**Background**

A marine research institute surveys the seabed and services its own instruments there: it recovers loggers, swaps connectors and turns valves. Today this takes a towed sonar, then a tethered vehicle from a larger ship. Its engineering group wants an untethered underwater vehicle with a manipulator arm that does both jobs from a small boat. It will build four a year for itself and partner institutes.

**Goals**

- Survey to 500 m; work with the arm to 300 m.
- Hover, hold heading and depth, and keep station in a 0.3 m/s cross-current.
- Run 6 hours on a charge at survey load.
- Arm payload 12 kg; grip point at least 0.75 m from the arm's first vertical axis. The arm must hold its pose without power.
- Float level, and surface by itself if power fails.
- Let a deckhand cut all drive power from outside.

**Constraints**

- Without the arm, at most 1.75 m long and 1.15 m wide; at most 1.4 m high with masts up, to pass the workshop door.
- At most 210 kg in air, ready to dive.
- Launch and recovery on a two-leg sling, rated load 500 kg. Recovery may begin before water has drained out.
- 48 V supply rail; sealed to IP68; salt water, with weeks on deck between dives.
- Carries the institute's sonars, Doppler log, sound velocity probe, transponder, modem, antenna and stereo camera. Most stand on two M6 threads 30 mm apart.
- Charging without opening the vehicle.
- Build cost at most EUR 180,000 each, instruments included, and at most EUR 15,000 in all for moulds and dies.
- Repairable in an ordinary workshop. Processes and suppliers are open.

**Design reasoning**

**What the sea and the crane ask**

Three cases size the vehicle. At 500 m the sea presses with 50 bar. With the arm stretched out level, 12 kg hangs 750 mm from the shoulder. On the crane, up to 210 kg of vehicle with its drop weight, 12 kg in the claw and some 120 litres of undrained water make about 340 kg, inside the 500 kg rating.

**Staying level while an arm moves**

A single torpedo that displaces the needed 187 litres would be about 0.39 m across. Foam in its upper half and batteries in its lower half would have their centres about 0.17 m apart, too little against a moving arm. A foam-topped box frame is steadier, but shows about 1 m² to the flow.

I choose three slim hulls, 300 mm across: two above, 700 mm apart, and one 700 mm below. Their frontal area is 3 × π × 0.15² = 0.21 m², plus frame and ducts. The electronics and most of the foam go up, batteries and arm down. I estimate 110 mm between the centres of buoyancy and gravity, which gives 190 × 9.81 × 0.11 = 205 N m of righting moment at most.

The hulls flood freely, so their skins carry no depth pressure and can be 3 mm ABS.

**Five thrusters instead of eight**

Since roll and pitch right themselves, five thrusters are enough: two for surge and yaw, one for sway, two for heave. Eight would control every axis, but add three motors and drives to the cost and the battery load. The 400 mm gap between the upper hulls takes the heave ducts.

Each propeller is 178 mm across and driven directly: 1.6 N m at 1,250 r/min is 209 W from a 300 W motor. I expect 130 N of thrust. The cross-current asks about ½ × 1025 × 0.3² × 1.5 m² × 1.1 = 76 N.

At 500 m the sea pushes the 10 mm shaft in with 78.5 mm² × 5 MPa = 393 N. With thrust, 523 N lies on the front 6001 bearing, 0.22 of its static rating. Two spring-loaded lip seals in series keep the water out.

**A frame that is also the cable duct**

Two welded T-frames join three channel backbones. Pillars are flat-oval tube, 110 × 40 × 3 mm, and crossbars 120 × 40 × 3 mm box. Cables run inside them, and the 22 mm openings pass an 18 mm plug. Where a pillar meets its crossbar, a 6 mm plate makes up for the cable slot in the crossbar's floor.

The sling can't pull on ABS hulls, so an M16 eye stands on each crossbar. At 500 kg the fore leg pulls 3.56 kN and the aft one 1.66 kN; an eye is rated for 500 kg, or 4.9 kN, at up to 45 degrees. Welding softens 6061, so each eye sits in a steel wire insert.

**Two dry housings**

Titanium would resist corrosion better, but the cost aim decides for 6061-T6 tube, anodised and guarded by zinc. Each housing is 230 mm across and 570 mm long, with a 9 mm wall that drops to 7.5 mm under the straps. There the hoop stress is 2 × 5 × 113.5² / (113.5² − 106²) = 78 MPa, and 6061-T6 yields at about 240. Even an endless 9 mm tube would buckle only at 69,000 / (4 × 0.89) × (9 / 110.5)³ = 10.5 MPa of pressure. Bending stresses the blind cap's 24 mm floor to 1.24 × 5 × (110 / 24)² = 130 MPa, and the 30 mm connector cap to 83, or 147 between its ports. Two O-rings seal each cap.

**An arm that holds still without power**

Rotary gearboxes at the joints would need brakes and large shaft seals. Hydraulics would need a pump running whenever the arm works. I use electric screw actuators for slew, shoulder and elbow. A Tr12 × 3 screw at about 37% efficiency can't be driven back, and only a 20 mm rod has to be sealed.

| Joint | Needed, in air | Rated at the shortest lever |
|---|---|---|
| Slew, vehicle heeled 30° | 79 N m | 100 N m |
| Shoulder | 131 N m | 160 N m |
| Elbow | 73 N m | 75 N m |

The shoulder's need is 88 N m of payload and 43 N m of arm, whose weight is estimated. About the slew axis, 105 mm further back, the same weights make 158 N m, and a 30° heel brings half of that to bear. The two short actuators each give 2π × 0.37 × 8 N m / 3 mm = 6.2 kN. At 300 m the sea takes 314 mm² × 3 MPa = 0.94 kN when the rod pushes. The shortest levers are 31 mm at the shoulder and 14.6 mm at the elbow.

Both actuators lie head to tail inside the upper arm, a closed box of aluminium plates. At the 8.5 kN peak, each of two 16 mm stub pins presses its 12 mm bush with 22 MPa, of 50 allowed.

The arm hangs from a solid 20 mm rail in the lower backbone, because the channel's 5 mm web shouldn't take its moments. At the shoulder's peak I estimate 5.3 kN on a rail bolt tightened to 10 kN.

**Wrist and claw**

The wrist motor's 4.5 N m becomes 12 N m through 18 and 48 teeth; I rate it at 11. That turns 12 kg with its centre 90 mm off the axis. The payload puts about 0.66 kN on the front wrist bearing. At 300 m the sea also pushes the hollow shaft in with 603 mm² × 3 MPa = 1.8 kN. Each bearing's static rating is 8 kN.

One push rod through the hollow wrist shaft closes three fingers. At 1,200 N each tip presses with 400 × 27 / 136 = 79 N. With friction of 0.3 that holds only 7 kg, so the fingers are curved to cage heavier things.

**Energy and the stop key**

Twenty-four packs of 95 Wh hold 2.28 kWh. At 90% conversion, 6 hours allow 342 W. Computers and instruments take about 131 W, which leaves 210 W for thrusters and arm.

Pulling a magnet key off the port tail opens the battery switches and also turns off both 48 V converters. The switches hang on one reed contact and the converters on another, each on its own circuit, so one failed switch or contact can't keep the thrusters live. The charging socket lies in the top of the lower hull.

**Making four a year**

The tooling limit rules out moulding and casting dies. Skins are vacuum formed and routed. Ducts and propellers, twenty of each a year, are sintered from PA12 powder. Nearly all metal parts are sawn, laser-cut, turned or milled from stock. That keeps brackets flat, seal bores round and most parts to two set-ups.

Motors, bearings, seals, screws, packs and connectors are bought. Foam is milled into slices on tie rods, and into collars round the housings. Frame, housings, thrusters, actuators, yoke, upper arm and forearm have their own zinc anodes on bare seats; the hand has paint but no zinc. Beside its stainless shaft, scratched aluminium would pit, so it needs an anode too.

**Putting it together, and opening it again**

The frames are welded first, then the backbones, rail and cables go on. Each rack is built on its connector cap before the tube slides over it. Housings, foam and instruments follow, then the finished arm, the skins and the thrusters.

Two screws and two webbing straps close each hull, so a hull opens without touching the frame. The inner halves of the upper hulls come off only after the heave thrusters, which stand 94 mm from them. Inside each pod and actuator the lead has a spare loop, so a cover can be unplugged once it is off.

**Check against the brief**

- *500 m survey, 300 m arm work:* to be tested under pressure; the housings' sums hold. With the arm fitted the whole vehicle is limited to 300 m. Deeper dives need the arm off and the trim redone; the institute has yet to say whether that suits it. The camera's lead runs through the arm's electronics cylinder, so each vehicle needs an adapter lead for 500 m, with a 1 A fuse, which isn't in the model yet. It joins the camera to the arm's supply cable, which carries its 24 V and video.
- *Hover and 0.3 m/s cross-current:* to be tested.
- *6 hours:* to be tested at survey load. At the full rated 39 A it lasts about 1.1 hours.
- *12 kg payload:* met by slew and shoulder at full reach; to be tested at the elbow, whose 300 m rating has only 3% in hand over the load in air, before friction in its bushes, and at the claw, which must cage anything over 7 kg. At a friction of 0.1, the bushes at the elbow's pivot and crank take about 2 × 0.1 × 5 kN × 8 mm = 8 N m. Lifting then needs 81 N m, more than the 75 that the joint gives all day but less than its 108 N m peak; if the motor overheats in the test, the joint needs a stronger one. The vehicle can't hover level with 12 kg of wet weight at full stretch: 118 N × 1.5 m = 177 N m would pitch it about 30 degrees, even with the heave thrusters helping. Heavy things must be held close in or given a float, and the buyer must be asked if that will do.
- *Reach:* met, 855 mm.
- *Pose without power:* met by the screws at slew, shoulder, elbow and claw; to be tested at the wrist, which only its gears' friction holds. If an off-centre load turns it, its motor needs a power-off brake. The price is speed: a full shoulder stroke takes 32 s.
- *Level and self-surfacing:* missed with a heavy object in the claw; otherwise to be trimmed and tested in a tank. It should be 1.5 kg light in sea water. With a heavy object in the claw it won't surface, so it needs a drop weight that lets go when power fails, over 12 − 1.5 = 10.5 kg in water, with a pin worked from above that goes in before the key is pulled or the sling lifts. With its foam it must fit in the 20 kg left under the mass limit. How it lets go, where it hangs and where its foam goes have to be worked out.
- *Outside power cut:* met, even if one of the key's two reed contacts sticks. A stuck contact doesn't show from outside, so each must be metered at the lead's plug whenever the lower hull is open, and the key must be tried before each dive.
- *Size:* met, 1.54 m long, 1.00 m wide and 1.24 m high with masts.
- *Mass:* to be weighed. Vehicle and arm are budgeted at 169 kg; full flotation and trim lead bring it to 190 kg. About 12 kg of lead as drop weight, 10.9 kg in water, and 16.4 litres of foam at 360 kg/m³ to carry it, make that 208 kg. The weight's release must fit in the last 2 kg.
- *500 kg sling:* the eyes meet it. The frame must be proof-loaded first. At the crossbar's cable slot, beside the pillar's weld, I estimate 105 MPa for the 3 mm wall alone, and the softened metal there yields at about 110. A proof load of 1.25 times the rating would make 131 MPa and bend it. The 6 mm plate raises the section modulus there from 6.8 to 15 cm³, which leaves 131 × 6.8 / 15 = 59 MPa. The two plates add 0.14 kg, which the trim in the tank takes up.
- *48 V and IP68:* 48 V met; sealing to be tested. For salt water, the zinc's life has to be worked out.
- *Instruments and charging:* met for mounting and charging; the starboard side-scan sonar looks through the closed skin, and its range is to be tested. If it falls short, that skin needs a window like the port one's.
- *Workshop repair:* met for seals, bearings, screws and milled parts; chromed shafts, hardened gears and sintered propellers must be kept as spares.
- *Cost:* not costed, neither the build nor the skins' forming moulds, which must stay within EUR 15,000; both need quotes before release. Aluminium housings, five thrusters, formed skins and printed ducts serve it.

**Still to be drawn**

The model that follows lacks three things, which hold up release: the drop weight, with its release, its pin and a place for its foam; the camera's adapter lead; and the hand's anode.

design.py (build123d, millimetres) builds the pieces and their assembly, and ends with product, the parts list, where each made piece names the folder of its shop programs. Its other words: bodies: what moves as one, the first standing still; joins: how the copies of a body hold; joints: a tree, each at 0 in the pose drawn; loops: pins that close a linkage; couples: gears, screws, belts and cables; cables: drawn only; order: each copy with the way it comes from, and how far; show: about six seconds of the product at work; yearly: how many are made in a year; spec: the ratings, loads, sizes and flows of such a product; drives: what moves each axis; tools: tool points with their payload; balances: it walks, flies, swims or balances. Part 1 of 7:

FILE: design.py
"""A three-hull hovering underwater vehicle with five thrusters and a five-function electric arm."""

import functools
import math

from build123d import *


# Hulls. x runs forward, y to port; a hull's own z points away from its backbone.
HULL_R = 150
SKIN, SEAM_GAP = 3, 0.6
NOSE_X = 600  # centre of the half-sphere nose
TAIL_X = -500  # where the tail begins to close
TAIL_ARC, TAIL_ANGLE, TAIL_TIP = 330, 40, 12
STRAP_W, STRAP_T = 25, 2
KEEL_Z = HULL_R + STRAP_T
UPPER_Z = KEEL_Z + 700
UPPER_Y = 350
UPPER_STRAPS, KEEL_STRAPS = (366, -345), (473, -432)
SEAM_SCREWS = (420, -385)
SPACER_D, SPACER_H = 22, 9.5
TAB_L, TAB_ANGLE = 18, 8  # tabs that lap a seam under a strap
DRAIN_X, DRAIN_D, DRAIN_ANGLE = (-300, 180, 540), 8, 8
SCAN_X, SCAN_L, SCAN_W, SCAN_TILT, SCAN_SCREW = -200, 216, 26, 20, 120  # side-scan transducers
SCAN_SUNK = 4  # the starboard one looks through the closed skin
SCAN_PLUG = SCAN_SCREW + 26  # end of its plug

# Frame
BONE_W, BONE_H, BONE_T = 80, 40, 5  # backbone channel
BONE_BACK = -137
BONE_FLOOR, BONE_TOP = BONE_BACK + BONE_T, BONE_BACK + BONE_H
SHOULDER_Z = BONE_TOP + 3.3  # what stands in a backbone spreads out from here
BONE_FRONT, UPPER_BONE_AFT, KEEL_BONE_AFT = 630, -520, -545
TONGUE, TONGUE_SCREW_Z = BONE_W / 2 - BONE_T - 0.2, -114  # half width of what stands in a backbone
WAY_W, WAY_H = 44, 24  # cable way through every tongue
PILLAR_X = (290, -255)
PILLAR_L, PILLAR_W, PILLAR_R, WALL = 110, 40, 18, 3
FOOT_L, FOOT_W, FOOT_T, FOOT_R = 170, 56, 12, 8
FOOT_BOLTS = [(x, y) for x in (-66, 66) for y in (-18, 18)]
RISER_L, RISER_W = 70, 26  # cable way from the lower backbone up through a pillar
BAR_W, BAR_H, BAR_R = 120, 40, 4
BAR_Z = UPPER_Z - 125
END_T = 12
BAR_HALF = UPPER_Y - BONE_W / 2 - END_T
END_SCREW_X, END_SCREW_Z, PORT_L, PORT_W, PORT_Z = 44, -121, 72, 22, -120
PILLAR_FOOT_Z = KEEL_Z - BONE_BACK + FOOT_T
HEAD_T = 6  # a plate between pillar and crossbar makes up for the cable slot in the crossbar's floor, which the welds soften
PILLAR_H = BAR_Z - BAR_H / 2 - HEAD_T - PILLAR_FOOT_Z
LEAD_D, LEAD_FACE_Y, LEAD_FLOOR_Y = 22, 40, 60  # holes for the thruster leads; like the slots, they pass a straight plug
BOSS_L, BOSS_W, BOSS_H, BOSS_SEAT, BOSS_END = BAR_W - 2 * BAR_R, 40, 32, 40, 9  # takes the lifting eye's pull to the crossbar's upright walls; its low ends leave room for the heave thruster's plug
# A DIN 580 M16 eye bolt stands on each crossbar, in a DIN 8140 wire insert set in jointing paste. A shim is picked so that its ring tightens fore and aft, in the sling's plane
LIFT_D, LIFT_PITCH, LIFT_SHANK, LIFT_COLLAR_D, LIFT_COLLAR_H, LIFT_RING_D, LIFT_RING_BORE, LIFT_H = 16, 2, 27, 35, 12, 63, 35, 62
INSERT_D, INSERT_L, INSERT_SUNK, LIFT_SHIM_T = 18.6, 30, 1, 0.5  # the boss is tapped EG M16
LIFT_SEAT, LIFT_RING_Z = BAR_H / 2 + BOSS_H, LIFT_H - LIFT_RING_D / 2
SLING_KG, SLING_ANGLE, GRAVITY_X = 500, 30, 130  # the sling's rated load, the lean of its aft leg, and the centre of gravity, over which the hook stands

# Thrusters. Their own z is the propeller's axis, x the stalk.
DUCT_R, DUCT_BORE, DUCT_FROM, DUCT_TO = 106, 91, 22, 112
FENDER_R, FENDER_FROM, FENDER_TO, FENDER_W = DUCT_R + 3, 12, 38, 22  # opposite the stalk; the screw in its face takes a mesh guard
PROP_R, PROP_PITCH, PROP_FROM, PROP_TO, BLADES = 89, 130, 89.5, 112, 3
HUB_R, NOSE_R, NOSE_TIP, NOSE_FLAT = 38, 28, -45, 21
NOSE_FLANGE, HOUSING_FROM, HOUSING_TO = 24, 29, 88.5
SPIDER_T, HUB_SCREW_R, LIMITER_D, LIMITER_FLANGE = 5, 34, 6, 0.8
HOUSING_TAPER = 68.5  # where the hub begins to narrow
STATOR_R, STATOR_FROM, STACK, ROTOR_BORE = 30, 41.5, 25, 33
# Two 6001 bearings. At 500 m the sea pushes the shaft in with 393 N; with the thrust, 523 N lie on the front one, 0.22 of its C0. A shim behind it is picked to take up the end float
PROP_BEARINGS, PROP_BEARING_BORE, PROP_BEARING_D, PROP_BEARING_W, BEARING_RELIEF, SHIM_T = (28.5, 72), 12, 28, 8, 12, 0.2
TRACK_D, TRACK_FROM = 10, PROP_BEARINGS[1] + PROP_BEARING_W  # the seals' track, over its chrome; the rear bearing passes it with 1 mm to spare all round
SEAL_BOSS_R, SEAL_BOSS_TO, INNER_SEAL, SEAL_W, SEAL_WALL = 14, 99.5, 83, 7, 2  # two shaft seals, the outer one inside the propeller's hub
OUTER_SEAL, SEAL_GAP_D = INNER_SEAL + SEAL_W + SEAL_WALL, 10.3
DRIVE_PIN_Z, SPINNER_TO, SPINNER_BORE = 103.5, 126, 8.1
STALK_TIP, COLLAR_FROM, POD_FROM, POD_TO = 10, 112, 120, 194
STALK_R, STALK_PILOT, STALK_BORE, STALK_SCREW_R, STALK_SCREW_SEAT = 18, 9, 6, 14, -19  # a spigot, and three screws through the nose
MOTOR_SOCKET_L, MOTOR_PLUG_L = 14, 12  # they meet at the stalk's tip
POD_R, POD_BORE, POD_WALL, POD_SCREW_R, DRIVER_SCREW_R = 43, 35, 13, 39, 24
SURGE_Y, SURGE_Z = 265, UPPER_Z - 317
SWAY_X, SWAY_Z = -28, UPPER_Z - 324
HEAVE_REACH, HEAVE_Z = 288, UPPER_Z - 67
CLAMP_W, CLAMP_R, EAR_T, EAR_GAP, EAR_R = 34, 51, 8, 0.8, 62
EAR_HOLES = (POD_FROM + 8, POD_FROM + 26)
BRACKET_T, SWAY_T, TOW_T = 8, 10, 6
LUG_L, LUG_H, LUG_HOLES = 60, 28, (12, 48)
BAND_H, BAND_BOLT_X, BAND_Z = 18, 69, 68  # the clamps round the front pillar
STUB_R, STUB_T, STUB_BOLT_X, STUB_BOLT_Z, STUB_SCREW = 52, 8, 64, 69, 12
STUB_L = SURGE_Y - POD_FROM - PILLAR_W / 2 - STUB_T
STUB_LEAD = 21
TOW_L = 110

# Pressure housings, whose own z runs forward from the connector cap, and what they hold
CAN_R, CAN_BORE, CAN_L, CAN_OFFSET = 115, 107, 570, 24
CAP_FLANGE, CAP_FLOOR, BLIND_FLOOR, CAP_SCREW_R, CAP_GROOVES = 10, 30, 24, 111, (13, 21)
BATTERY_X, ELECTRONICS_X = -425, 70
SADDLE_AT, SADDLE_T, SEAT_R = 83, 24, CAN_R - 1.5  # saddles and straps lie in grooves, so far from each end
KEEL_SADDLES, PORT_SADDLES = [(x + CAN_L - SADDLE_AT, x + SADDLE_AT) for x in (BATTERY_X, ELECTRONICS_X)]
BAND_T, BAND_R, BAND_TAB_Z, BAND_SCREW_Y, BAND_END, BAND_PULL = 1.5, 2, CAN_OFFSET - 7.5, 126, 137, 0.5
RACK_RODS = [(x, y) for x in (-30, 30) for y in (-72, 72)]
RACK_R, DISC_T, DISC_POCKET, RACK_GAP, RACK_WAY_Y = 105.7, 10, 4, 44, 88
PACK_L, PACK_W, PACK_T, MODULE_T, MODULE_GAP = 214, 58, 22, 16, 3  # air between the packs and the warm modules
PACK_XS, MODULE_X = [(k - 2.5) * PACK_T for k in range(6)], 3 * PACK_T + MODULE_GAP + MODULE_T / 2
BAY = PACK_L + 2 * (DISC_T - DISC_POCKET)
RACK_FROM = CAP_FLOOR + RACK_GAP
SHOE_L, SHOE_FROM, SHOE_SCREWS = 48, 70, (-15, 15)  # lead the modules' heat to the tube
PAD_T, PAD_SQUEEZE = 3, 0.7  # the pads are drawn free; the tube's bore presses them so far in
SHOE_X, SHOE_R, SHOE_SEAT = MODULE_X + MODULE_T / 2, CAN_BORE - 1 - PAD_T + PAD_SQUEEZE, 10
BATTERY_PORTS = [(-68, 0), (-68, 32), (0, 0), (68, 0), (68, 32)]  # trunk, switch, charging, vacuum test, relief valve
TRUNK_PORT, TEST_PORT = (0, 0), (72, 60)  # of the electronics cap
ELECTRONICS_PORTS = [(x, y) for x, row in ((-70, (-30, 0, 30)), (0, (-60, -30, 0, 30, 60)), (32, (-45, -15, 15, 45)), (64, (-30, 0, 30))) for y in row] + [(0, 90)]
TRAY_T, TRAY_W, TRAY_L, TRAY_X, TRAY_LIP, TRAY_RELIEF = 2, 172, 470, -48, 28, 6
TRAY_SLOT, TRAY_BOARD, TRAY_UNITS, UNIT_SCREW = 17, 75, (180, 290, 400), 30  # stations along the tray
BRICK, BRICK_AT = (100, 30, 40), (180, -64)  # the arm's converter
# A shoe under the tray and a pad lead the 25 W of each computer, and the converter's 24 W, to the tube's wet underside. The joints have heat paste; a base plate runs 17 K over the sea
TRAY_SHOE_L, TRAY_SHOE_SEAT, TRAY_SHOE_WEB, TRAY_PAD_W = 76, 6, 14, 38
BOARD_T, STANDOFF = 1.6, 10
POWER_BOARD, POWER_HOLES = (160, 70), [(x, y) for x in (-74, 74) for y in (-22, 22)]
POWER_INLETS, POWER_OUTLETS, POWER_PLUG_H = [(-14, -22), (14, -22)], [(-15, 4), (-15, 22)], 4.5  # these plugs lie flat on the board
POWER_SWITCH, POWER_PROBE, POWER_SIGNALS, POWER_REMOTES = (-58, -27), (66, 0), [(46, 27), (60, 27)], [(54, -27), (62, -27)]
FUSE_INLETS, FUSE_OUTLETS = [(-6, -31), (6, -31)], [(x, 34) for x in range(-45, 46, 15)]
FUSE_BOARD, FUSE_HOLES = (130, 90), [(x, y) for x in (-59, 59) for y in (-39, 39)]
LEAK_PROBE_H, BATTERY_PROBE, ELECTRONICS_PROBE, BOTTLE_PROBE = 5, (95, 0), (-94, -12), (29, -10)  # low on the inside of a cap

# Flotation and sensors
FOAM_R, SLICE_T, SHORT_COLLAR_T, BULKHEAD_T = 146.5, 95, 35, 20
TIE_Y, TIE_Z = 70, CAN_OFFSET
FLOAT_GAP, DOME_RIM, DOME_TIP, DOME_SEAT = 4, 134, 30, 45  # the float on the electronics' blind cap
DOME_X = ELECTRONICS_X + CAN_L + FLOAT_GAP
SONAR_FLOAT_T = 70  # one above and one below the sonar's shelf
TRIM_X, TRIM_SIZE, TRIM_SCREW, TRIM_SEAT = (5, 135, 220), (80, 28, 24), 25, 7  # lead for sea water, on the keel's backbone round the centre of gravity
STARBOARD_FOAM, STARBOARD_SLICES, PORT_FOAM, PORT_SLICES, SHORT_SLICE_T = -135, 7, -420, 3, 45  # aft end of each pack; the port one ends in a short slice
STARBOARD_TAIL = -470  # front face of the bulkhead that carries the probe and the transponder
SHELF_T, SHELF_L, SHELF_W, SHELF_LIP, MAST_SHELF_L = 3, 180, 170, 36, 75
SHELF_MAST, SHELF_SONAR, SHELF_TAIL, SHELF_PROBE, SENSOR_SCREW = 45, 70, 110, 159, 15  # seats along a shelf
PROBE_BODY, SENSOR_PLUG, SENSOR_PLUG_Z = 24, 18, 28
SONAR_R, SONAR_H, PROBE_R, PROBE_H, BEACON_R, BEACON_H, MAST_R, MAST_H = 46, 235, 11, 205, 26, 187, 27, 390
MODEM_R, MODEM_H, MODEM_FLARE, MODEM_HEAD_R, MODEM_HEAD_H = 19, 342, 58, 37, 16  # the mast with the flared head
LOG_R, LOG_H = 55, 109
PROFILER_R, PROFILER_BODY, PROFILER_HEAD_R, PROFILER_L, PROFILER_SLANT, PROFILER_Z = 44, 135, 35, 230, 25, 41
BOX_X, BOX_Z, BOX_L, BOX_W, BOX_H = 378, 320, 80, 110, 210  # the camera box ahead of the front pillar: its back, its floor and its size
BOX_LUGS, BOX_LENSES, BOX_PLUG_Z = (80, 190), (45, 165), 60  # over its floor
SONAR_X = STARBOARD_FOAM + STARBOARD_SLICES * SLICE_T + BULKHEAD_T + SHELF_SONAR
TAIL_SHELF_X, PORT_SHELF_X, MAST_SHELF_X = [x - BULKHEAD_T for x in (STARBOARD_TAIL, PORT_FOAM, STARBOARD_FOAM)]
LOG_TILT, WEDGE_L, WEDGE_W, WEDGE_T, WEDGE_SEAT = 8, 50, 60, 25, 8  # the log leans outboard, so that its beams pass the keel
LOG_WINDOW_R, LOG_WINDOW_Y = 66, 18
SWITCH_R, SWITCH_H, KEY_FROM, KEY_TO, KEY_FIN, KEY_WELL = 11, 116, 102, 122, 20, 24  # main switch, sunk in the top of the port tail
CHARGE_X, CHARGE_Y, CHARGE_HEX, CHARGE_BARREL = -470, 22, 3, 9  # charging socket, flush with the top of the keel
# Frame, housings, thrusters, actuators, yoke, upper arm and forearm each have their zinc anode. Its seat and those of all screws are bare, so each is one conductor
ANODE_X, CAP_ANODE, POD_ANODE, EYE_ANODE, FORE_ANODE = (-200, -410), (45, -75), (0, 27), 18, (36, -18)
YOKE_ANODE, ARM_ANODE, TRUNNION_ANODE = (49, 0), (96, 30), 31  # on the inside of each cheek, the outside of each web and the flank of each trunnion flange
ANODE_SEAT, SMALL_ANODE_SEAT = 6, 4
TIE_WASHER, WASHER = 2, 1.6

# Arm. A link's own x runs along it, z up. It is the payload, and reaches out of the keel's nose
SLEW_X, SLEW_Z = 790, KEEL_Z - 55
SHOULDER_OUT, SHOULDER_DROP, UPPER_ARM, FOREARM_OFFSET, TOOL_POINT = 105, 41, 270, 62, 480
SHOULDER_ANGLE, ELBOW_BEND = 68, 68
SHOULDER_LOW, SHOULDER_HIGH, ELBOW_FOLDED = -15, 75, 130
PIN_D, BUSH_D, PIN_HEAD = 16, 18, 3
CHEEK_IN, CHEEK_OUT, PLATE_IN, PLATE_OUT = 30, 42, 43.5, 53.5  # every pivot has this stack, from its middle
CHEEK_T, PLATE_T = CHEEK_OUT - CHEEK_IN, PLATE_OUT - PLATE_IN
SLEW_ANCHOR, SLEW_CRANK = (-478, 64), (8, 64)
# The shoulder's and the elbow's actuators lie head to tail inside the upper arm, on trunnions; each crank stands square to the arm in the middle of its range
SHOULDER_TRUNNION, SHOULDER_THROW, ELBOW_TRUNNION, ELBOW_THROW, ELBOW_CRANK_ANGLE = (186, 37), 45, (84.5, -22), 35, -23
BASE_POSTS = [(-130, -18), (-490, 10)]
RIB_X, RIB_Y, RIB_L, WEB_Y, WEB_L, WEB_T = (-214, -416), -17, 70, -26, 186, 15  # a rib at each hanger and a web between them join the base plates
RIB_SCREWS, RIB_PINS, WEB_SCREWS, WEB_PINS = (-26, 26), (0,), (-66, 0, 66), (-33, 33)  # from their middles
SPRING_PIN_D, SPRING_PIN_L = 5, 22
HANGER_X, HANGER_T, HANGER_SCREW_Y = (560, 390), 18, 44
# A solid rail in the keel's backbone takes the arm's moments from the hangers to the front foot, so that the channel's web is only clamped.
# Slewed 60 degrees at full reach, the shoulder's peak gives 230 N m of roll: at most 5.3 kN on an M8 bolt that is tightened to 10 kN, 33 MPa of shear in the rail and 150 MPa in a hanger
RAIL_FROM, RAIL_TO, RAIL_T, RAIL_BOLT_Y = PILLAR_X[0] - FOOT_L / 2, HANGER_X[0] + HANGER_T / 2, 20, 26
RAIL_X, RAIL_TOP, RAIL_BOLTS = (RAIL_FROM + RAIL_TO) / 2, BONE_FLOOR + RAIL_T, [(x, s * RAIL_BOLT_Y) for x in HANGER_X for s in (-1, 1)]
YOKE_SCREW, YOKE_PINS, YOKE_FRONT = 41, (31, 51), 56
ARM_FRONT, ARM_BACK, ARM_FOOT, ARM_HEAD, ARM_CORNER, ARM_CROWN = -57.5, 69.5, -28, 294, 24, 32  # edges of the side plates; ends and corners of the floats
ARM_WEB_L, ARM_WEB_T, FRONT_WEB, BACK_WEB = 192, 4, 26, 76  # two webs close the upper arm to a box; where each begins
ARM_WEB_SCREWS, ARM_WEB_PINS, WEB_PIN_D, WEB_PIN_L = (12, 68, 124, 180), (40, 152), 3, 16
PIVOT_FLANGE_R, PIVOT_FLANGE_T, PIVOT_SCREW_R, CRANK_ROOM = 19, 3, 14, 13.5  # flanged stub pins leave the arm's inside free
FLOAT_SCREWS, FLOAT_T, FLOAT_EDGE, FLOAT_SEAT, FLOAT_POCKET = [(42, -8), (208, -16), (226, 40)], 15, 8, 10, 7.5
CLIP_X, CLIP_Z, CLIP_H = (85, 165), 25, 8.5  # two cables run along the starboard float
BOTTLE_R, BOTTLE_BORE, BOTTLE_L, BOTTLE_X, BOTTLE_Z = 44, 36, 220, 365, -52  # the arm's electronics cylinder
BOTTLE_FLOOR, BOTTLE_SCREW_R = 19, 40
HANGER_HALF, BAY_FLOAT_T, BAY_FLOAT_Z, BAY_FLOAT_SEAT = BOTTLE_R + 14, (HANGER_X[0] - HANGER_X[1]) / 2, -20, 46
BOTTLE_PORTS = [(x, y) for x in (-15, 15) for y in (-15, 15)]
MASTER_R, MASTER_HOLES, MASTER_STANDOFF = 33, [(27, 0), (-27, 0), (0, 27)], 30
MASTER_PLUGS, MASTER_SIGNALS, MASTER_PROBE = [(-18, 1), (-15, 19), (0, -26), (18, -17)], (-6, -19.5), (24, -8)

SHUT_LENGTH, SCREW_LEAD = 424, 3
EYE_R, EYE_W, EYE_TAIL, EYE_LOCK, ROD_EYE_TAIL, ROD_EYE_LOCK = 15, 2 * CHEEK_IN - 3, 30, 21, 25, 17
ROD_STUD, CAN_STUD = (12, 16, 4.7), (20, 14, 8.9)  # thread, length and radius of the relief: M12 in steel, M20 x 1.5 in aluminium
MOTOR_CAN_R, FLANGE_R, FLANGE_SCREW_R, SEAL_BORE = 28, 36, 32, 26
CAN_FLOOR, CAN_PORT_Z, CAN_FLAT, CAN_POCKET_R = 46, 38, 26, 14
MOTOR_HEADER = (10, 10, 3.5)  # on the motor's back; its plug goes in from the side
MOTOR_FACE, MOTOR_SCREW_R, BARREL_FROM, BARREL_FLANGE, THRUST_Z, THRUST_W = 156, 17.5, 175, 189, 183, 15.9
BARREL_R, BARREL_BORE, BUSH_SEAT, BARREL_TO, GLAND_T, GLAND_SCREW_R, GLAND_SCREW_ANGLE = 22, 15.5, 361, 385, 5, 18, 25
ACTUATOR_MOTOR_L, WRIST_MOTOR_L, JAW_MOTOR_L = 104, 66, 72
NUT_FROM, ROD_FROM, NUT_TO, SCREW_TIP, ROD_R = 205, 225, 237, 346, 10
SEAL_FLOOR, BACK_UP_T, NUT_LOCK = BARREL_TO - 7, 1.5, (ROD_FROM + NUT_TO) / 2

# Shoulder and elbow actuator of 64 mm stroke
SHORT_SHUT, TRUNNION_Z, TRUNNION_TO = 259, 105, 118
SHORT_CAN_R, SHORT_BORE, SHORT_CAN_FLAT, SHORT_PORT_Z, SHORT_POCKET_R = 29, 26.5, 27, 8, 16
SQUARE_HALF, SQUARE_R, SQUARE_SCREW, TRUNNION_R = 29.5, 39.5, 24, 46  # its flanges are turned, then milled square
JOINT_MOTOR_R, JOINT_MOTOR_L, JOINT_MOTOR_FACE = 26, 54, 73
SHORT_CAN_TO, SHORT_BARREL_FROM, SHORT_THRUST_Z, SHORT_BUSH_SEAT, SHORT_BARREL_TO = 81, 85, 93, 209, 228
SHORT_NUT_FROM, SHORT_ROD_FROM, SHORT_NUT_TO, SHORT_SCREW_TIP = 111, 131, 141, 197
SHORT_NUT_LOCK = (SHORT_ROD_FROM + SHORT_NUT_TO) / 2

FORE_R, FORE_BORE, FORE_MOUTH, FORE_LAP, FORE_SCREW_AT, FORE_SCREW_COUNT = 54, 50, 50.7, 11, 6, 8  # each end laps a spigot, and is screwed to it all round
FORE_FROM, TUBE_FROM, FORE_FLOOR, TUBE_TO, WRIST_FLANGE = 26, 29, 49, 191, 194
CHEEK_STRIP, CHEEK_SCREWS, FORE_PORT = 20, (-21, 21), (34, 19)  # each elbow cheek stands on edge on the forearm's cap
MOTOR_PLATE, MOTOR_PLATE_T, PILLAR_CIRCLE, SMALL_MOTOR_SCREW_R = 128, 13, 36, 13
POST_R, POST_PILOT_D, POST_PILOT_L, SMALL_MOTOR_SEAT = 7, 9, 4, 6
MODULE, PINION_TEETH, WHEEL_TEETH, GEAR_FROM, GEAR_W = 1, 18, 48, 156, 12
JOURNAL_D, PINION_BUSH_D, PINION_BUSH_L, MOTOR_BOSS_D = 10, 14, 10, 16  # the pinion runs in a bush on each side of its teeth
GEAR_CENTRES = MODULE * (PINION_TEETH + WHEEL_TEETH) / 2
WRIST_BEARINGS, WRIST_BEARING_D, WRIST_BEARING_W, WRIST_SEAL_R = (171, 225), 47, 12, 16  # angular contact, back to back
WRIST_SEAL_D, WRIST_SHOULDER_D, SEAL_CONE = 52, 28.5, 15  # the shaft goes in against the seal's lip, which a cone of so many degrees opens
WRIST_STEP_R, WRIST_STEP, WRIST_R, WRIST_TO = 42, 206, 31, 247.5
HAND_FROM, HAND_FLANGE_R, HAND_FLANGE_T, HAND_SCREW_R, HAND_PILOT = 257, 35, 7, 29, 3  # the wrist shaft's flange
NECK_R, NECK_TO, STEM_R, NECK_SEAT = 40, 292, 22, 285.5
PALM_FROM, PALM_HEEL_R, PALM_R, PALM_WIDEST, PALM_TO = 326, 36, 64, 384, 405
PALM_FLOOR, PALM_BORE, PALM_SLOT, PALM_SCREW_R = 346, 32, 369, 16
PALM_PLATE_R, PALM_PLATE_T, PALM_PLATE_SCREW_R = 42, 3, 37
PUSH_FROM, JAW_PIVOT, JAW_OFFSET, FORK_PIN_R, JAW_THROW, JAW_OPEN = 150, 386, 48, 21, 10, 13.5  # shut; the push rod stands JAW_OPEN ahead of that
FINGER_COUNT, FINGER_L, FINGER_T, JAW_PIN_D, JAW_PIN_L, FORK_PIN_D, FORK_PIN_L = 3, 136, 10, 8, 50, 6, 22
FORK_T, FORK_HUB, FORK_REACH, FORK_LUG, FORK_STUD = 14, 10, 28, 6, 13.5

UP, DOWN = (Align.CENTER, Align.CENTER, Align.MIN), (Align.CENTER, Align.CENTER, Align.MAX)
PITCH = {3: 0.5, 4: 0.7, 5: 0.8, 6: 1, 8: 1.25, 10: 1.5, 12: 1.75}
LEAD_IN, PRESS = 0.4, 0.004  # a bearing's seat is PRESS tight on the radius
RAMPS = {2: (0.65, 1.8), 3.5: (0.9, 2.8)}  # a seal bore's lead-in by the ring's cord: wider than the ring stands, and so long
PORT_RAMP = (0.7, 1.2)  # the same in a reamed hole
CLEAR = {3: 3.4, 4: 4.5, 5: 5.5, 6: 6.6, 8: 9}


def polar(r, angle):
    return r * math.cos(math.radians(angle)), r * math.sin(math.radians(angle))


def ring_of(r, count, start=0):
    return [polar(r, start + k * 360 / count) for k in range(count)]


def facing(point, way):
    """A place whose z points along way."""
    return Plane(point, z_dir=way).location


def outline(*corners):
    """A closed outline. A corner's third number rounds it, or chamfers it if negative."""
    with BuildSketch() as sketch:
        with BuildLine():
            Polyline(*[c[:2] for c in corners], close=True)
        make_face()
        for x, y, size in (c for c in corners if len(c) == 3):
            corner = sketch.vertices().sort_by_distance((x, y, 0))[0]
            fillet(corner, size) if size > 0 else chamfer(corner, -size)
    return sketch.sketch


def both_sides(*corners):
    """The corners of a right half, and those of its mirror image."""
    return [*corners, *[(-c[0], *c[1:]) for c in reversed(corners)]]


def link_outline(*corners):
    """An outline wrapped anticlockwise round circles (x, y, radius); a negative radius makes a hollow corner."""
    runs = []
    for (x0, y0, r0), (x1, y1, r1) in zip(corners, corners[1:] + corners[:1]):
        angle = math.atan2(y1 - y0, x1 - x0) - math.acos((r0 - r1) / math.hypot(x1 - x0, y1 - y0))
        out = Vector(math.cos(angle), math.sin(angle))
        runs.append((Vector(x0, y0) + out * r0, Vector(x1, y1) + out * r1))
    with BuildSketch() as sketch:
        with BuildLine():
            for (start, end), (following, _) in zip(runs, runs[1:] + runs[:1]):
                Line(start, end)
                if (following - end).length > 1e-6:
                    TangentArc(end, following, tangent=end - start)
        make_face()
    return sketch.sketch


def seal_groove(r, z, cord):
    """Corners of an O-ring groove in a spigot of radius r, from z upward."""
    depth, width = {2: (1.5, 2.7), 3.5: (2.7, 4.7)}[cord]
    return [(r, z), (r - depth, z), (r - depth, z + width), (r, z + width)]


def seal_ramp(bore, z, way, cord=2):
    """Corners of a seal bore's lead-in, from its mouth at z inward."""
    wide, long = RAMPS[cord]
    return [(bore + wide, z), (bore, z + way * long)]


def drilled(d, depth):
    Cylinder(d / 2, depth, align=DOWN, mode=Mode.SUBTRACT)


def reamed(d, thickness):
    """An H7 bore up from the current places through a plate, with a lead-in at each end."""
    section = outline((0, 0), (d / 2 + LEAD_IN, 0), (d / 2, LEAD_IN), (d / 2, thickness - LEAD_IN), (d / 2 + LEAD_IN, thickness), (0, thickness))
    add(revolve(Plane.XZ * section, Axis.Z, mode=Mode.PRIVATE), mode=Mode.SUBTRACT)


def blind_reamed(d, depth, lead_in=(LEAD_IN, LEAD_IN)):
    """An H7 bore down from the current places, and its drill beyond."""
    r, floor = d / 2, -depth - 1.5
    section = outline((0, 0), (r + lead_in[0], 0), (r, -lead_in[1]), (r, -depth), (r - 0.1, -depth), (r - 0.1, floor), (0, floor))
    add(revolve(Plane.XZ * section, Axis.Z, mode=Mode.PRIVATE), mode=Mode.SUBTRACT)


def tapped(d, depth, pitch=None, pilot=None):
    """A thread down from the current places, and its tapping drill beyond."""
    pitch = pitch or PITCH[d]
    drilled(d, depth)
    drilled(round((d - pitch) * 20) / 20, pilot or depth + 3 * pitch)


# Skins


def hull_section(inset):
    """Half of a hull's outline, inset from the outside."""
    r, big, tip, slope = HULL_R - inset, TAIL_ARC - inset, TAIL_TIP - inset, math.radians(TAIL_ANGLE)
    shoulder = (TAIL_X - big * math.sin(slope), r - big * (1 - math.cos(slope)))
    point = (shoulder[0] - (shoulder[1] - tip * math.cos(slope)) / math.tan(slope), tip * math.cos(slope))
    end = (point[0] - tip * (1 - math.sin(slope)), 0)
    with BuildSketch() as section:
        with BuildLine():
            Line((TAIL_X, r), (NOSE_X, r))
            RadiusArc((NOSE_X, r), (NOSE_X + r, 0), r)
            Line((NOSE_X + r, 0), end)
            RadiusArc(end, point, tip)
            Line(point, shoulder)
            RadiusArc(shoulder, (TAIL_X, r), big)
        make_face()
    return section.sketch


def opening(x, length, width, r):
    return Pos(x, 0) * (Circle(r) if length == width == 2 * r else RectangleRounded(length, width, r))


def round_opening(x, r):
    return opening(x, 2 * r, 2 * r, r)


def skin_openings(hull, side):
    """Outlines cut out of a half skin: from above and below (x, y), and from its flank (x, z)."""
    seam = [round_opening(x, 4) for x in SEAM_SCREWS]
    if hull == "keel":
        nose = [(700, 4, 11), (672, -114, 11)] if side > 0 else [(735, 4, 11), (722, -55), (680, -114, 11)]
        tail = [(-785, 36), (-743, 0), (-718, -32), (-680, -105)]
        scan = Pos(SCAN_X, -HULL_R * math.sin(math.radians(SCAN_TILT))) * RectangleRounded(SCAN_L + 10, SCAN_W + 6, 6)
        flank = [outline((790, 4), *nose, (790, -114)), outline((-830, 36), *tail, (-830, -105)), *[scan] * (side > 0)]
        charging = Pos(0, CHARGE_Y - 8) * opening(CHARGE_X, 44, 60, 18)
        return seam + [opening(x, FOOT_L + 4, FOOT_W + 4, FOOT_R + 2) for x in PILLAR_X] + [charging] * (side > 0), [], flank
    inboard = (side > 0) == (hull == "starboard")
    below = seam + [opening(x, BAR_W + 6, 224, 7) for x in PILLAR_X if inboard]
    if hull == "port":
        above = [round_opening(PORT_SHELF_X - SHELF_MAST, MAST_R + 2), round_opening(PORT_SHELF_X - SHELF_TAIL, KEY_WELL)]
        return above, below + [Pos(0, LOG_WINDOW_Y) * round_opening(PORT_SHELF_X - SHELF_PROBE, LOG_WINDOW_R)], []
    heads = ((SONAR_X, SONAR_R), (MAST_SHELF_X - SHELF_MAST, MODEM_R), (STARBOARD_TAIL + SHELF_PROBE, PROBE_R), (TAIL_SHELF_X - SHELF_TAIL, BEACON_R))
    return [round_opening(x, r + 2) for x, r in heads], below, []


def round_the_hull(x, side, angle):
    """A place on the skin, so many degrees under the hull's widest line."""
    way = Vector(0, side * math.cos(math.radians(angle)), -math.sin(math.radians(angle)))
    return Plane(Vector(x, 0, 0) + way * HULL_R, x_dir=(1, 0, 0), z_dir=way).location


def half_skin(hull, side):
    """The half of a hull's skin on that side of its upright seam: 1 to port, -1 to starboard."""
    above, below, flank = skin_openings(hull, side)
    with BuildPart() as skin:
        revolve(Rot(-90 * side, 0, 0) * (hull_section(0) - hull_section(SKIN)), Axis.X, 180)
        split(bisect_by=Plane((0, side * SEAM_GAP / 2, 0), z_dir=(0, side, 0)))
        for shapes, plane, way in ((above, Plane.XY, (0, 0, 1)), (below, Plane.XY, (0, 0, -1)), (flank, Plane.XZ, (0, side, 0))):
            for shape in shapes:
                extrude(plane * shape, 2 * HULL_R, dir=way, mode=Mode.SUBTRACT)
        if hull == "keel":
            with Locations(*[round_the_hull(x, side, 90 - DRAIN_ANGLE) for x in DRAIN_X]), Locations((0, 0, 1)):
                drilled(DRAIN_D, 2 * SKIN)
            with Locations(round_the_hull(SCAN_X, side, SCAN_TILT)), Locations((SCAN_SCREW, 0, 1), (-SCAN_SCREW, 0, 1)):
                drilled(CLEAR[4], 2 * SKIN)
    return skin.part


def make_starboard_outer_skin():
    return half_skin("starboard", -1)


def make_starboard_inner_skin():
    return half_skin("starboard", 1)


def make_port_inner_skin():
    return half_skin("port", -1)


def make_port_outer_skin():
    return half_skin("port", 1)


def make_keel_starboard_skin():
    return half_skin("keel", -1)


def make_keel_port_skin():
    return half_skin("keel", 1)


def arc_band(r, thickness, half_angle):
    """A strip inside radius r, centred on +x."""
    with BuildSketch() as band:
        with BuildLine():
            for radius in (r, r - thickness):
                CenterArc((0, 0), radius, -half_angle, 2 * half_angle)
            for angle in (-half_angle, half_angle):
                Line(polar(r, angle), polar(r - thickness, angle))
        make_face()
    return band.sketch


def make_seam_tab():
    with BuildPart() as tab:
        extrude(arc_band(HULL_R - SKIN, SKIN, TAB_ANGLE), TAB_L, dir=(0, 0, 1))
    return tab.part


def skin_spacer_section():
    return outline((CLEAR[5] / 2, 0), (SPACER_D / 2, 0), (SPACER_D / 2, SPACER_H, -0.5), (CLEAR[5] / 2, SPACER_H))


def make_skin_spacer():
    with BuildPart() as spacer:
        revolve(Plane.XZ * skin_spacer_section(), Axis.Z)
    return spacer.part


# Frame

STARBOARD_BULKHEADS = [STARBOARD_FOAM + STARBOARD_SLICES * SLICE_T + BULKHEAD_T / 2, STARBOARD_FOAM - BULKHEAD_T / 2, STARBOARD_TAIL - BULKHEAD_T / 2]
PORT_BULKHEADS = [PORT_FOAM + PORT_SLICES * SLICE_T + SHORT_SLICE_T + BULKHEAD_T / 2, PORT_FOAM - BULKHEAD_T / 2]
KEEL_BULKHEAD = KEEL_BONE_AFT + BULKHEAD_T / 2


def backbone(aft, stations, inboard=0):
    """A channel with holes for what stands in it. inboard: the side of an upper one that meets the crossbars."""
    with BuildPart() as bone:
        half = BONE_W / 2
        extrude(Plane.YZ.offset(aft) * outline(*both_sides((half, BONE_BACK), (half, BONE_TOP), (half - BONE_T, BONE_TOP), (half - BONE_T, BONE_FLOOR))), BONE_FRONT - aft, dir=(1, 0, 0))
        with Locations(*[facing((x, half, TONGUE_SCREW_Z), (0, 1, 0)) for x in stations]):
            drilled(CLEAR[6], BONE_W)
        with Locations(*[(x, 0, BONE_FLOOR) for x in SEAM_SCREWS]):
            drilled(5, BONE_T)
        for x in PILLAR_X:
            if inboard:
                for side, d in ((inboard, CLEAR[8]), (-inboard, 15)):  # screw and key go in through the outer leg
                    with Locations(*[facing((x + s * END_SCREW_X, side * half, END_SCREW_Z), (0, side, 0)) for s in (-1, 1)]):
                        drilled(d, BONE_T)
                with BuildSketch(Plane.XZ), Locations((x, PORT_Z)):
                    SlotOverall(PORT_L, PORT_W)
                extrude(amount=-inboard * half, mode=Mode.SUBTRACT)
            else:
                with Locations(*[(x + u, v, BONE_FLOOR) for u, v in FOOT_BOLTS]):
                    drilled(CLEAR[8], BONE_T)
                with BuildSketch(Plane.XY.offset(BONE_BACK)), Locations((x, 0)):
                    SlotOverall(RISER_L, RISER_W)
                extrude(amount=BONE_T, mode=Mode.SUBTRACT)
        if not inboard:
            with Locations(*[facing((x, half, TONGUE_SCREW_Z), (0, 1, 0)) for x in ANODE_X]):
                drilled(5, BONE_T)
            with Locations(*[facing((x + u, half, TONGUE_SCREW_Z), (0, 1, 0)) for x in TRIM_X for u in (-TRIM_SCREW, TRIM_SCREW)]):
                drilled(5, BONE_W)
            with Locations((CHARGE_X, -CHARGE_Y, BONE_FLOOR)):
                drilled(10, BONE_T)
            with Locations(*[(x, y, BONE_FLOOR) for x, y in RAIL_BOLTS]):
                drilled(CLEAR[8], BONE_T)
    return bone.part


def make_starboard_backbone():
    return backbone(UPPER_BONE_AFT, STARBOARD_BULKHEADS, 1)


def make_port_backbone():
    return backbone(UPPER_BONE_AFT, [*PORT_BULKHEADS, *PORT_SADDLES], -1)


def make_keel_backbone():
    return backbone(KEEL_BONE_AFT, [KEEL_BULKHEAD, *KEEL_SADDLES])


def make_pillar():
    with BuildPart() as pillar:
        with BuildSketch():
            RectangleRounded(PILLAR_L, PILLAR_W, PILLAR_R)
            RectangleRounded(PILLAR_L - 2 * WALL, PILLAR_W - 2 * WALL, PILLAR_R - WALL, mode=Mode.SUBTRACT)
        extrude(amount=PILLAR_H)
    return pillar.part


def make_pillar_foot():
    with BuildPart() as foot:
        with BuildSketch():
            RectangleRounded(FOOT_L, FOOT_W, FOOT_R)
            SlotOverall(RISER_L, RISER_W, mode=Mode.SUBTRACT)
            with Locations(*FOOT_BOLTS):
                Circle(CLEAR[8] / 2, mode=Mode.SUBTRACT)
        extrude(amount=FOOT_T)
    return foot.part


def make_pillar_head():
    with BuildPart() as head:
        with BuildSketch():
            RectangleRounded(BAR_W, FOOT_W, BAR_R)
            SlotOverall(RISER_L, RISER_W, mode=Mode.SUBTRACT)
        extrude(amount=HEAD_T)
    return head.part


def make_crossbar():
    with BuildPart() as bar:
        with BuildSketch(Plane.XZ):
            RectangleRounded(BAR_W, BAR_H, BAR_R)
            RectangleRounded(BAR_W - 2 * WALL, BAR_H - 2 * WALL, BAR_R - WALL, mode=Mode.SUBTRACT)
        extrude(amount=BAR_HALF, both=True)
        with BuildSketch():
            SlotOverall(RISER_L, RISER_W)
        extrude(amount=-BAR_H, mode=Mode.SUBTRACT)
        for side in (-1, 1):
            with Locations(facing((BAR_W / 2, side * LEAD_FACE_Y, 0), (1, 0, 0)), facing((0, side * LEAD_FLOOR_Y, -BAR_H / 2), (0, 0, -1))):
                drilled(LEAD_D, WALL)
    return bar.part


def make_crossbar_end():
    rise = UPPER_Z - BAR_Z
    with BuildPart() as end:
        with BuildSketch():
            RectangleRounded(BAR_W, BAR_H, BAR_R)
            with Locations((0, PORT_Z + rise)):
                SlotOverall(PORT_L, PORT_W, mode=Mode.SUBTRACT)
            with Locations((-END_SCREW_X, END_SCREW_Z + rise), (END_SCREW_X, END_SCREW_Z + rise)):
                Circle(8 / 2, mode=Mode.SUBTRACT)
        extrude(amount=END_T)
    return end.part


def make_heave_lug():
    with BuildPart() as lug:
        extrude(outline((0, -LUG_H / 2), (LUG_L, -LUG_H / 2, 8), (LUG_L, LUG_H / 2, 8), (0, LUG_H / 2)), 2 * EAR_T, dir=(0, 0, 1))
        with Locations(*[(x, 0) for x in LUG_HOLES]):
            Hole(CLEAR[6] / 2)
    return lug.part


def make_lifting_boss():
    with BuildPart() as boss:
        extrude(outline(*both_sides((BOSS_L / 2, 0), (BOSS_L / 2, BOSS_END), (BOSS_SEAT / 2, BOSS_H))), BOSS_W, dir=(0, 0, 1))
        with Locations(facing((0, BOSS_H, BOSS_W / 2), (0, 1, 0))):
            drilled(INSERT_D, BOSS_H)
    return boss.part


def tongue():
    """Right half of the foot that stands in a backbone, from the cable way outward."""
    return [(WAY_W / 2, BONE_FLOOR + WAY_H, 6), (WAY_W / 2, BONE_FLOOR), (TONGUE, BONE_FLOOR, -1), (TONGUE, SHOULDER_Z, 3.2)]


def tongue_threads(thickness):
    with Locations(*[facing((s * TONGUE, TONGUE_SCREW_Z, thickness / 2), (s, 0, 0)) for s in (-1, 1)]):
        drilled(6, TONGUE)


def make_bulkhead():
    with BuildPart() as bulkhead:
        extrude(outline(*both_sides(*tongue(), (58, SHOULDER_Z, 10), (TIE_Y + 18, -10, 20), (TIE_Y + 18, 48, 12))), BULKHEAD_T, dir=(0, 0, 1))
        extrude(outline(*both_sides((34, -72, 10), (54, 4, 10))), BULKHEAD_T, dir=(0, 0, 1), mode=Mode.SUBTRACT)
        with Locations((-TIE_Y, TIE_Z), (TIE_Y, TIE_Z)):
            Hole(CLEAR[8] / 2)
        with Locations((-SENSOR_SCREW, PROFILER_Z), (SENSOR_SCREW, PROFILER_Z)):
            Hole(CLEAR[6] / 2)
        tongue_threads(BULKHEAD_T)
    return bulkhead.part


def make_saddle():
    with BuildPart() as saddle:
        with BuildSketch():
            add(outline(*both_sides(*tongue(), (96, SHOULDER_Z, 30), (BAND_END + 2, -24, 40), (BAND_END + 2, BAND_TAB_Z - BAND_PULL))))
            with Locations((0, CAN_OFFSET)):
                Circle(SEAT_R, mode=Mode.SUBTRACT)
        extrude(amount=SADDLE_T, dir=(0, 0, 1))
        with Locations(*[facing((s * BAND_SCREW_Y, BAND_TAB_Z - BAND_PULL, SADDLE_T / 2), (0, 1, 0)) for s in (-1, 1)]):
            tapped(6, 16)
        tongue_threads(SADDLE_T)
    return saddle.part


def make_housing_strap():
    with BuildPart() as strap:
        for r, tab, bend, mode in ((SEAT_R + BAND_T, BAND_TAB_Z + BAND_T, BAND_R, Mode.ADD), (SEAT_R, BAND_TAB_Z, BAND_R + BAND_T, Mode.SUBTRACT)):
            with BuildSketch() as face:
                with BuildLine():
                    ThreePointArc((r, CAN_OFFSET), (0, CAN_OFFSET + r), (-r, CAN_OFFSET))
                    Polyline((-r, CAN_OFFSET), (-r, tab), (-BAND_END, tab), (-BAND_END, 0), (BAND_END, 0), (BAND_END, tab), (r, tab), (r, CAN_OFFSET))
                make_face()
                fillet([v for v in face.vertices() if math.dist((abs(v.X), v.Y), (r, tab)) < 0.1], bend)
            extrude(amount=SADDLE_T, dir=(0, 0, 1), mode=mode)
        with Locations(*[facing((s * BAND_SCREW_Y, BAND_TAB_Z + BAND_T, SADDLE_T / 2), (0, 1, 0)) for s in (-1, 1)]):
            drilled(CLEAR[6], BAND_T)
    return strap.part


def foam_slice(length):  # closed-cell foam of 360 kg/m3
    with BuildPart() as foam:
        with BuildSketch():
            Circle(FOAM_R)
            split(bisect_by=Plane((0, BONE_TOP, 0), z_dir=(0, 1, 0)))
            with Locations((-TIE_Y, TIE_Z), (TIE_Y, TIE_Z)):
                Circle(CLEAR[8] / 2, mode=Mode.SUBTRACT)
        extrude(amount=length)
    return foam.part


def make_foam_slice():
    return foam_slice(SLICE_T)


def make_short_slice():
    return foam_slice(SHORT_SLICE_T)


def foam_collar(length):
    """Open toward the backbone, where the water cools the tube."""
    with BuildPart() as collar:
        with BuildSketch():
            Circle(FOAM_R)
            with Locations((0, CAN_OFFSET)):
                Circle(CAN_R + 0.15, mode=Mode.SUBTRACT)
            split(bisect_by=Plane((0, BONE_TOP, 0), z_dir=(0, 1, 0)))
            with Locations((0, BONE_TOP)):
                Rectangle(110, 60, mode=Mode.SUBTRACT)
        extrude(amount=length)
    return collar.part


def make_foam_collar():
    return foam_collar(SLICE_T)


def make_short_collar():
    return foam_collar(SHORT_COLLAR_T)


def nose_float_section():
    r = FOAM_R - 0.5
    rim, tip = [(x, math.sqrt(r ** 2 - x ** 2) + NOSE_X - DOME_X) for x in (DOME_RIM, DOME_TIP)]
    with BuildSketch() as section:
        with BuildLine():
            Polyline(tip, (0, tip[1]), (0, 0), (DOME_RIM, 0), rim)
            RadiusArc(rim, tip, -r)
        make_face()
    return section.sketch


def make_nose_float():
    with BuildPart() as dome:
        revolve(Plane.XZ * nose_float_section(), Axis.Z)
        with Locations(*[(TIE_Z, y, FOAM_R) for y in (-TIE_Y, TIE_Y)]):
            CounterBoreHole(CLEAR[8] / 2, 12.5, FOAM_R - DOME_SEAT)
    return dome.part


def make_bay_float():
    with BuildPart() as foam:
        with BuildSketch() as segment:
            Circle(FOAM_R)
            split(bisect_by=Plane.YZ.offset(HANGER_HALF))
            fillet([v for v in segment.vertices() if v.X < HANGER_HALF + 1], 6)
        extrude(amount=BAY_FLOAT_T)
        with Locations(facing((FOAM_R, BAY_FLOAT_Z, BAY_FLOAT_T / 2), (1, 0, 0))):
            CounterBoreHole(CLEAR[6] / 2, 10, FOAM_R - HANGER_HALF - BAY_FLOAT_SEAT)
    return foam.part

SHELF_SEATS = [(x, s * SENSOR_SCREW) for x in (SHELF_MAST, SHELF_SONAR, SHELF_TAIL, SHELF_PROBE) for s in (-1, 1)]


def shelf_plan(length):
    return outline((0, -SHELF_W / 2), (30, -SHELF_W / 2), (length, -30, 10), (length, 30, 10), (30, SHELF_W / 2), (0, SHELF_W / 2))


def make_sonar_float():
    """Lies round the scanning sonar, in its shelf's coordinates, and is open toward its plug."""
    nose, room = NOSE_X - SONAR_X + SHELF_SONAR, SONAR_R + 1
    with BuildPart() as foam:
        with BuildSketch():
            with Locations((nose, 0)):
                Circle(math.floor(math.sqrt(FOAM_R ** 2 - (SONAR_FLOAT_T + SHELF_T) ** 2)))
            split(bisect_by=Plane.YZ.offset(18))
            add(outline((0, -room), (SHELF_SONAR, -room), (SHELF_SONAR + 14, 0), (SHELF_SONAR + 14, FOAM_R), (0, FOAM_R)), mode=Mode.SUBTRACT)
            with Locations((SHELF_SONAR, 0)):
                Circle(room, mode=Mode.SUBTRACT)
            with Locations(*SHELF_SEATS[-2:]):
                Circle(CLEAR[6] / 2, mode=Mode.SUBTRACT)
        extrude(amount=SONAR_FLOAT_T)
    return foam.part


def folded_shelf(length, seats):
    with BuildPart() as shelf:
        extrude(Plane.XZ * outline((0, -SHELF_T, 2 * SHELF_T), (length, -SHELF_T), (length, 0), (SHELF_T, 0, SHELF_T), (SHELF_T, SHELF_LIP), (0, SHELF_LIP)), SHELF_W / 2, both=True)
        extrude(shelf_plan(length), SHELF_LIP, both=True, mode=Mode.INTERSECT)
        with Locations(*seats):
            drilled(CLEAR[6], SHELF_T)
        with Locations(*[facing((SHELF_T, s * TIE_Y, TIE_Z), (1, 0, 0)) for s in (-1, 1)]):
            drilled(CLEAR[8], SHELF_T)
    return shelf.part


def make_sensor_shelf():
    return folded_shelf(SHELF_L, SHELF_SEATS)


def make_mast_shelf():
    return folded_shelf(MAST_SHELF_L, SHELF_SEATS[:2])


def make_log_wedge():
    """The log stands on y = 0, and the sloping back on the shelf."""
    half, rise = WEDGE_W / 2, WEDGE_W / 2 * math.tan(math.radians(LOG_TILT))
    with BuildPart() as wedge:
        extrude(outline((-half, 0, -1), (-half, -WEDGE_T - rise, -1), (half, -WEDGE_T + rise, -1), (half, 0, -1)), WEDGE_L, dir=(0, 0, 1))
        with Locations(*[facing((0, -WEDGE_T - rise, WEDGE_L / 2 + s * SENSOR_SCREW), (0, -1, 0)) for s in (-1, 1)]):
            CounterBoreHole(CLEAR[6] / 2, 5.5, WEDGE_T + rise - WEDGE_SEAT)
        with Locations(Location((0, -WEDGE_T, WEDGE_L / 2), LOG_TILT)), Locations(*[facing((s * SENSOR_SCREW, 0, 0), (0, -1, 0)) for s in (-1, 1)]):
            tapped(6, 15)
    return wedge.part


# Pressure housings


def sealed_tube_section(r, bore, length, seats, cord=2, groove=()):
    """A tube with a seal bore and its lead-in at each end; a ramp leads on to the bore as drawn."""
    near, far = [[(bore - 1, seat + 4), (bore, seat), *reversed(seal_ramp(bore, 0, 1, cord)), (r, 0), *groove] for seat in seats]
    return outline(*near, *[(x, length - z) for x, z in reversed(far)])


def end_threads(r, count, length, start=0):
    with Locations(Rot(180, 0, 0), Pos(0, 0, length)), Locations(*ring_of(r, count, start)):
        tapped(4, 10)


def housing_tube_section():
    near, far = [SADDLE_AT - CAP_FLANGE + s * (SADDLE_T / 2 + 0.25) for s in (-1, 1)]
    return sealed_tube_section(CAN_R, CAN_BORE, CAN_L - 2 * CAP_FLANGE, (24, 24), 3.5, [(CAN_R, near), (SEAT_R, near), (SEAT_R, far), (CAN_R, far)])


def make_housing_tube():
    with BuildPart() as tube:
        revolve(Plane.XZ * housing_tube_section(), Axis.Z)
        end_threads(CAP_SCREW_R, 6, CAN_L - 2 * CAP_FLANGE, 30)
    return tube.part


def housing_cap_section(floor):
    spigot = CAN_BORE - 0.05
    grooves = [corner for z in CAP_GROOVES for corner in seal_groove(spigot, z, 3.5)]
    recess = [(98, CAP_FLOOR), (98, floor, 1)] * (floor < CAP_FLOOR)
    return outline((0, 0), (CAN_R, 0, -0.4), (CAN_R, CAP_FLANGE), (spigot, CAP_FLANGE), *grooves, (spigot, CAP_FLOOR, -1), *recess, (0, floor))


def housing_cap(floor, ports=(), trunk=None, rods=(), ties=(), anodes=()):
    with BuildPart() as cap:
        revolve(Plane.XZ * housing_cap_section(floor), Axis.Z)
        with Locations(*[facing((x, y, 0), (0, 0, -1)) for x, y in ring_of(CAP_SCREW_R, 6, 30)]):
            drilled(CLEAR[4], CAP_FLANGE)
        for x, y in ports:
            with Locations(facing((x, y, 0), (0, 0, -1))):
                tapped(16, 14, 1.5, floor) if (x, y) == trunk else tapped(10, 11, 1, floor)
        for x, y in rods:
            with Locations((x, y, floor)):
                tapped(6, 12)
        for y in ties:
            with Locations(facing((0, y, 0), (0, 0, -1))):
                tapped(8, 11)
        for x, y in anodes:
            with Locations(facing((x, y, 0), (0, 0, -1))):
                tapped(5, 8)
    return cap.part


def make_blind_cap():
    return housing_cap(BLIND_FLOOR, ties=(-TIE_Y, TIE_Y))


def make_battery_cap():
    return housing_cap(CAP_FLOOR, BATTERY_PORTS, BATTERY_PORTS[0], RACK_RODS, anodes=[CAP_ANODE])


def make_electronics_cap():
    return housing_cap(CAP_FLOOR, [*ELECTRONICS_PORTS, TEST_PORT], TRUNK_PORT, RACK_RODS[:2], anodes=[CAP_ANODE])


def make_rack_disc():
    with BuildPart() as disc:
        Cylinder(RACK_R, DISC_T, align=UP)
        with BuildSketch(Plane.XY.offset(DISC_T)):
            RectangleRounded(6 * PACK_T + 0.4, 2 * PACK_W + 0.4, 3.2)
            with Locations((-MODULE_X, 0), (MODULE_X, 0)):
                RectangleRounded(MODULE_T + 0.2, PACK_W + 0.4, 3.2)
        extrude(amount=-DISC_POCKET, mode=Mode.SUBTRACT)
        with BuildSketch():
            RectangleRounded(5 * PACK_T, 1.2 * PACK_W, 8)  # the packs' plugs
        extrude(amount=DISC_T, mode=Mode.SUBTRACT)
        with Locations(*RACK_RODS):
            Hole(CLEAR[6] / 2)
        with Locations((0, RACK_WAY_Y), (0, -RACK_WAY_Y)):
            Hole(10)
        with Locations(*[(x, y, DISC_T) for x, y in POWER_HOLES]):
            drilled(3, DISC_T)
    return disc.part


def make_heat_shoe():
    with BuildPart() as shoe:
        with BuildSketch():
            Circle(SHOE_R)
            with Locations((SHOE_X, 0)):
                Rectangle(SHOE_R, PACK_W, align=(Align.MIN, Align.CENTER), mode=Mode.INTERSECT)
        extrude(amount=SHOE_L)
        with Locations(*[facing((SHOE_R, 0, SHOE_L / 2 + z), (1, 0, 0)) for z in SHOE_SCREWS]):
            CounterBoreHole(CLEAR[4] / 2, 4, SHOE_R - SHOE_X - SHOE_SEAT)
    return shoe.part
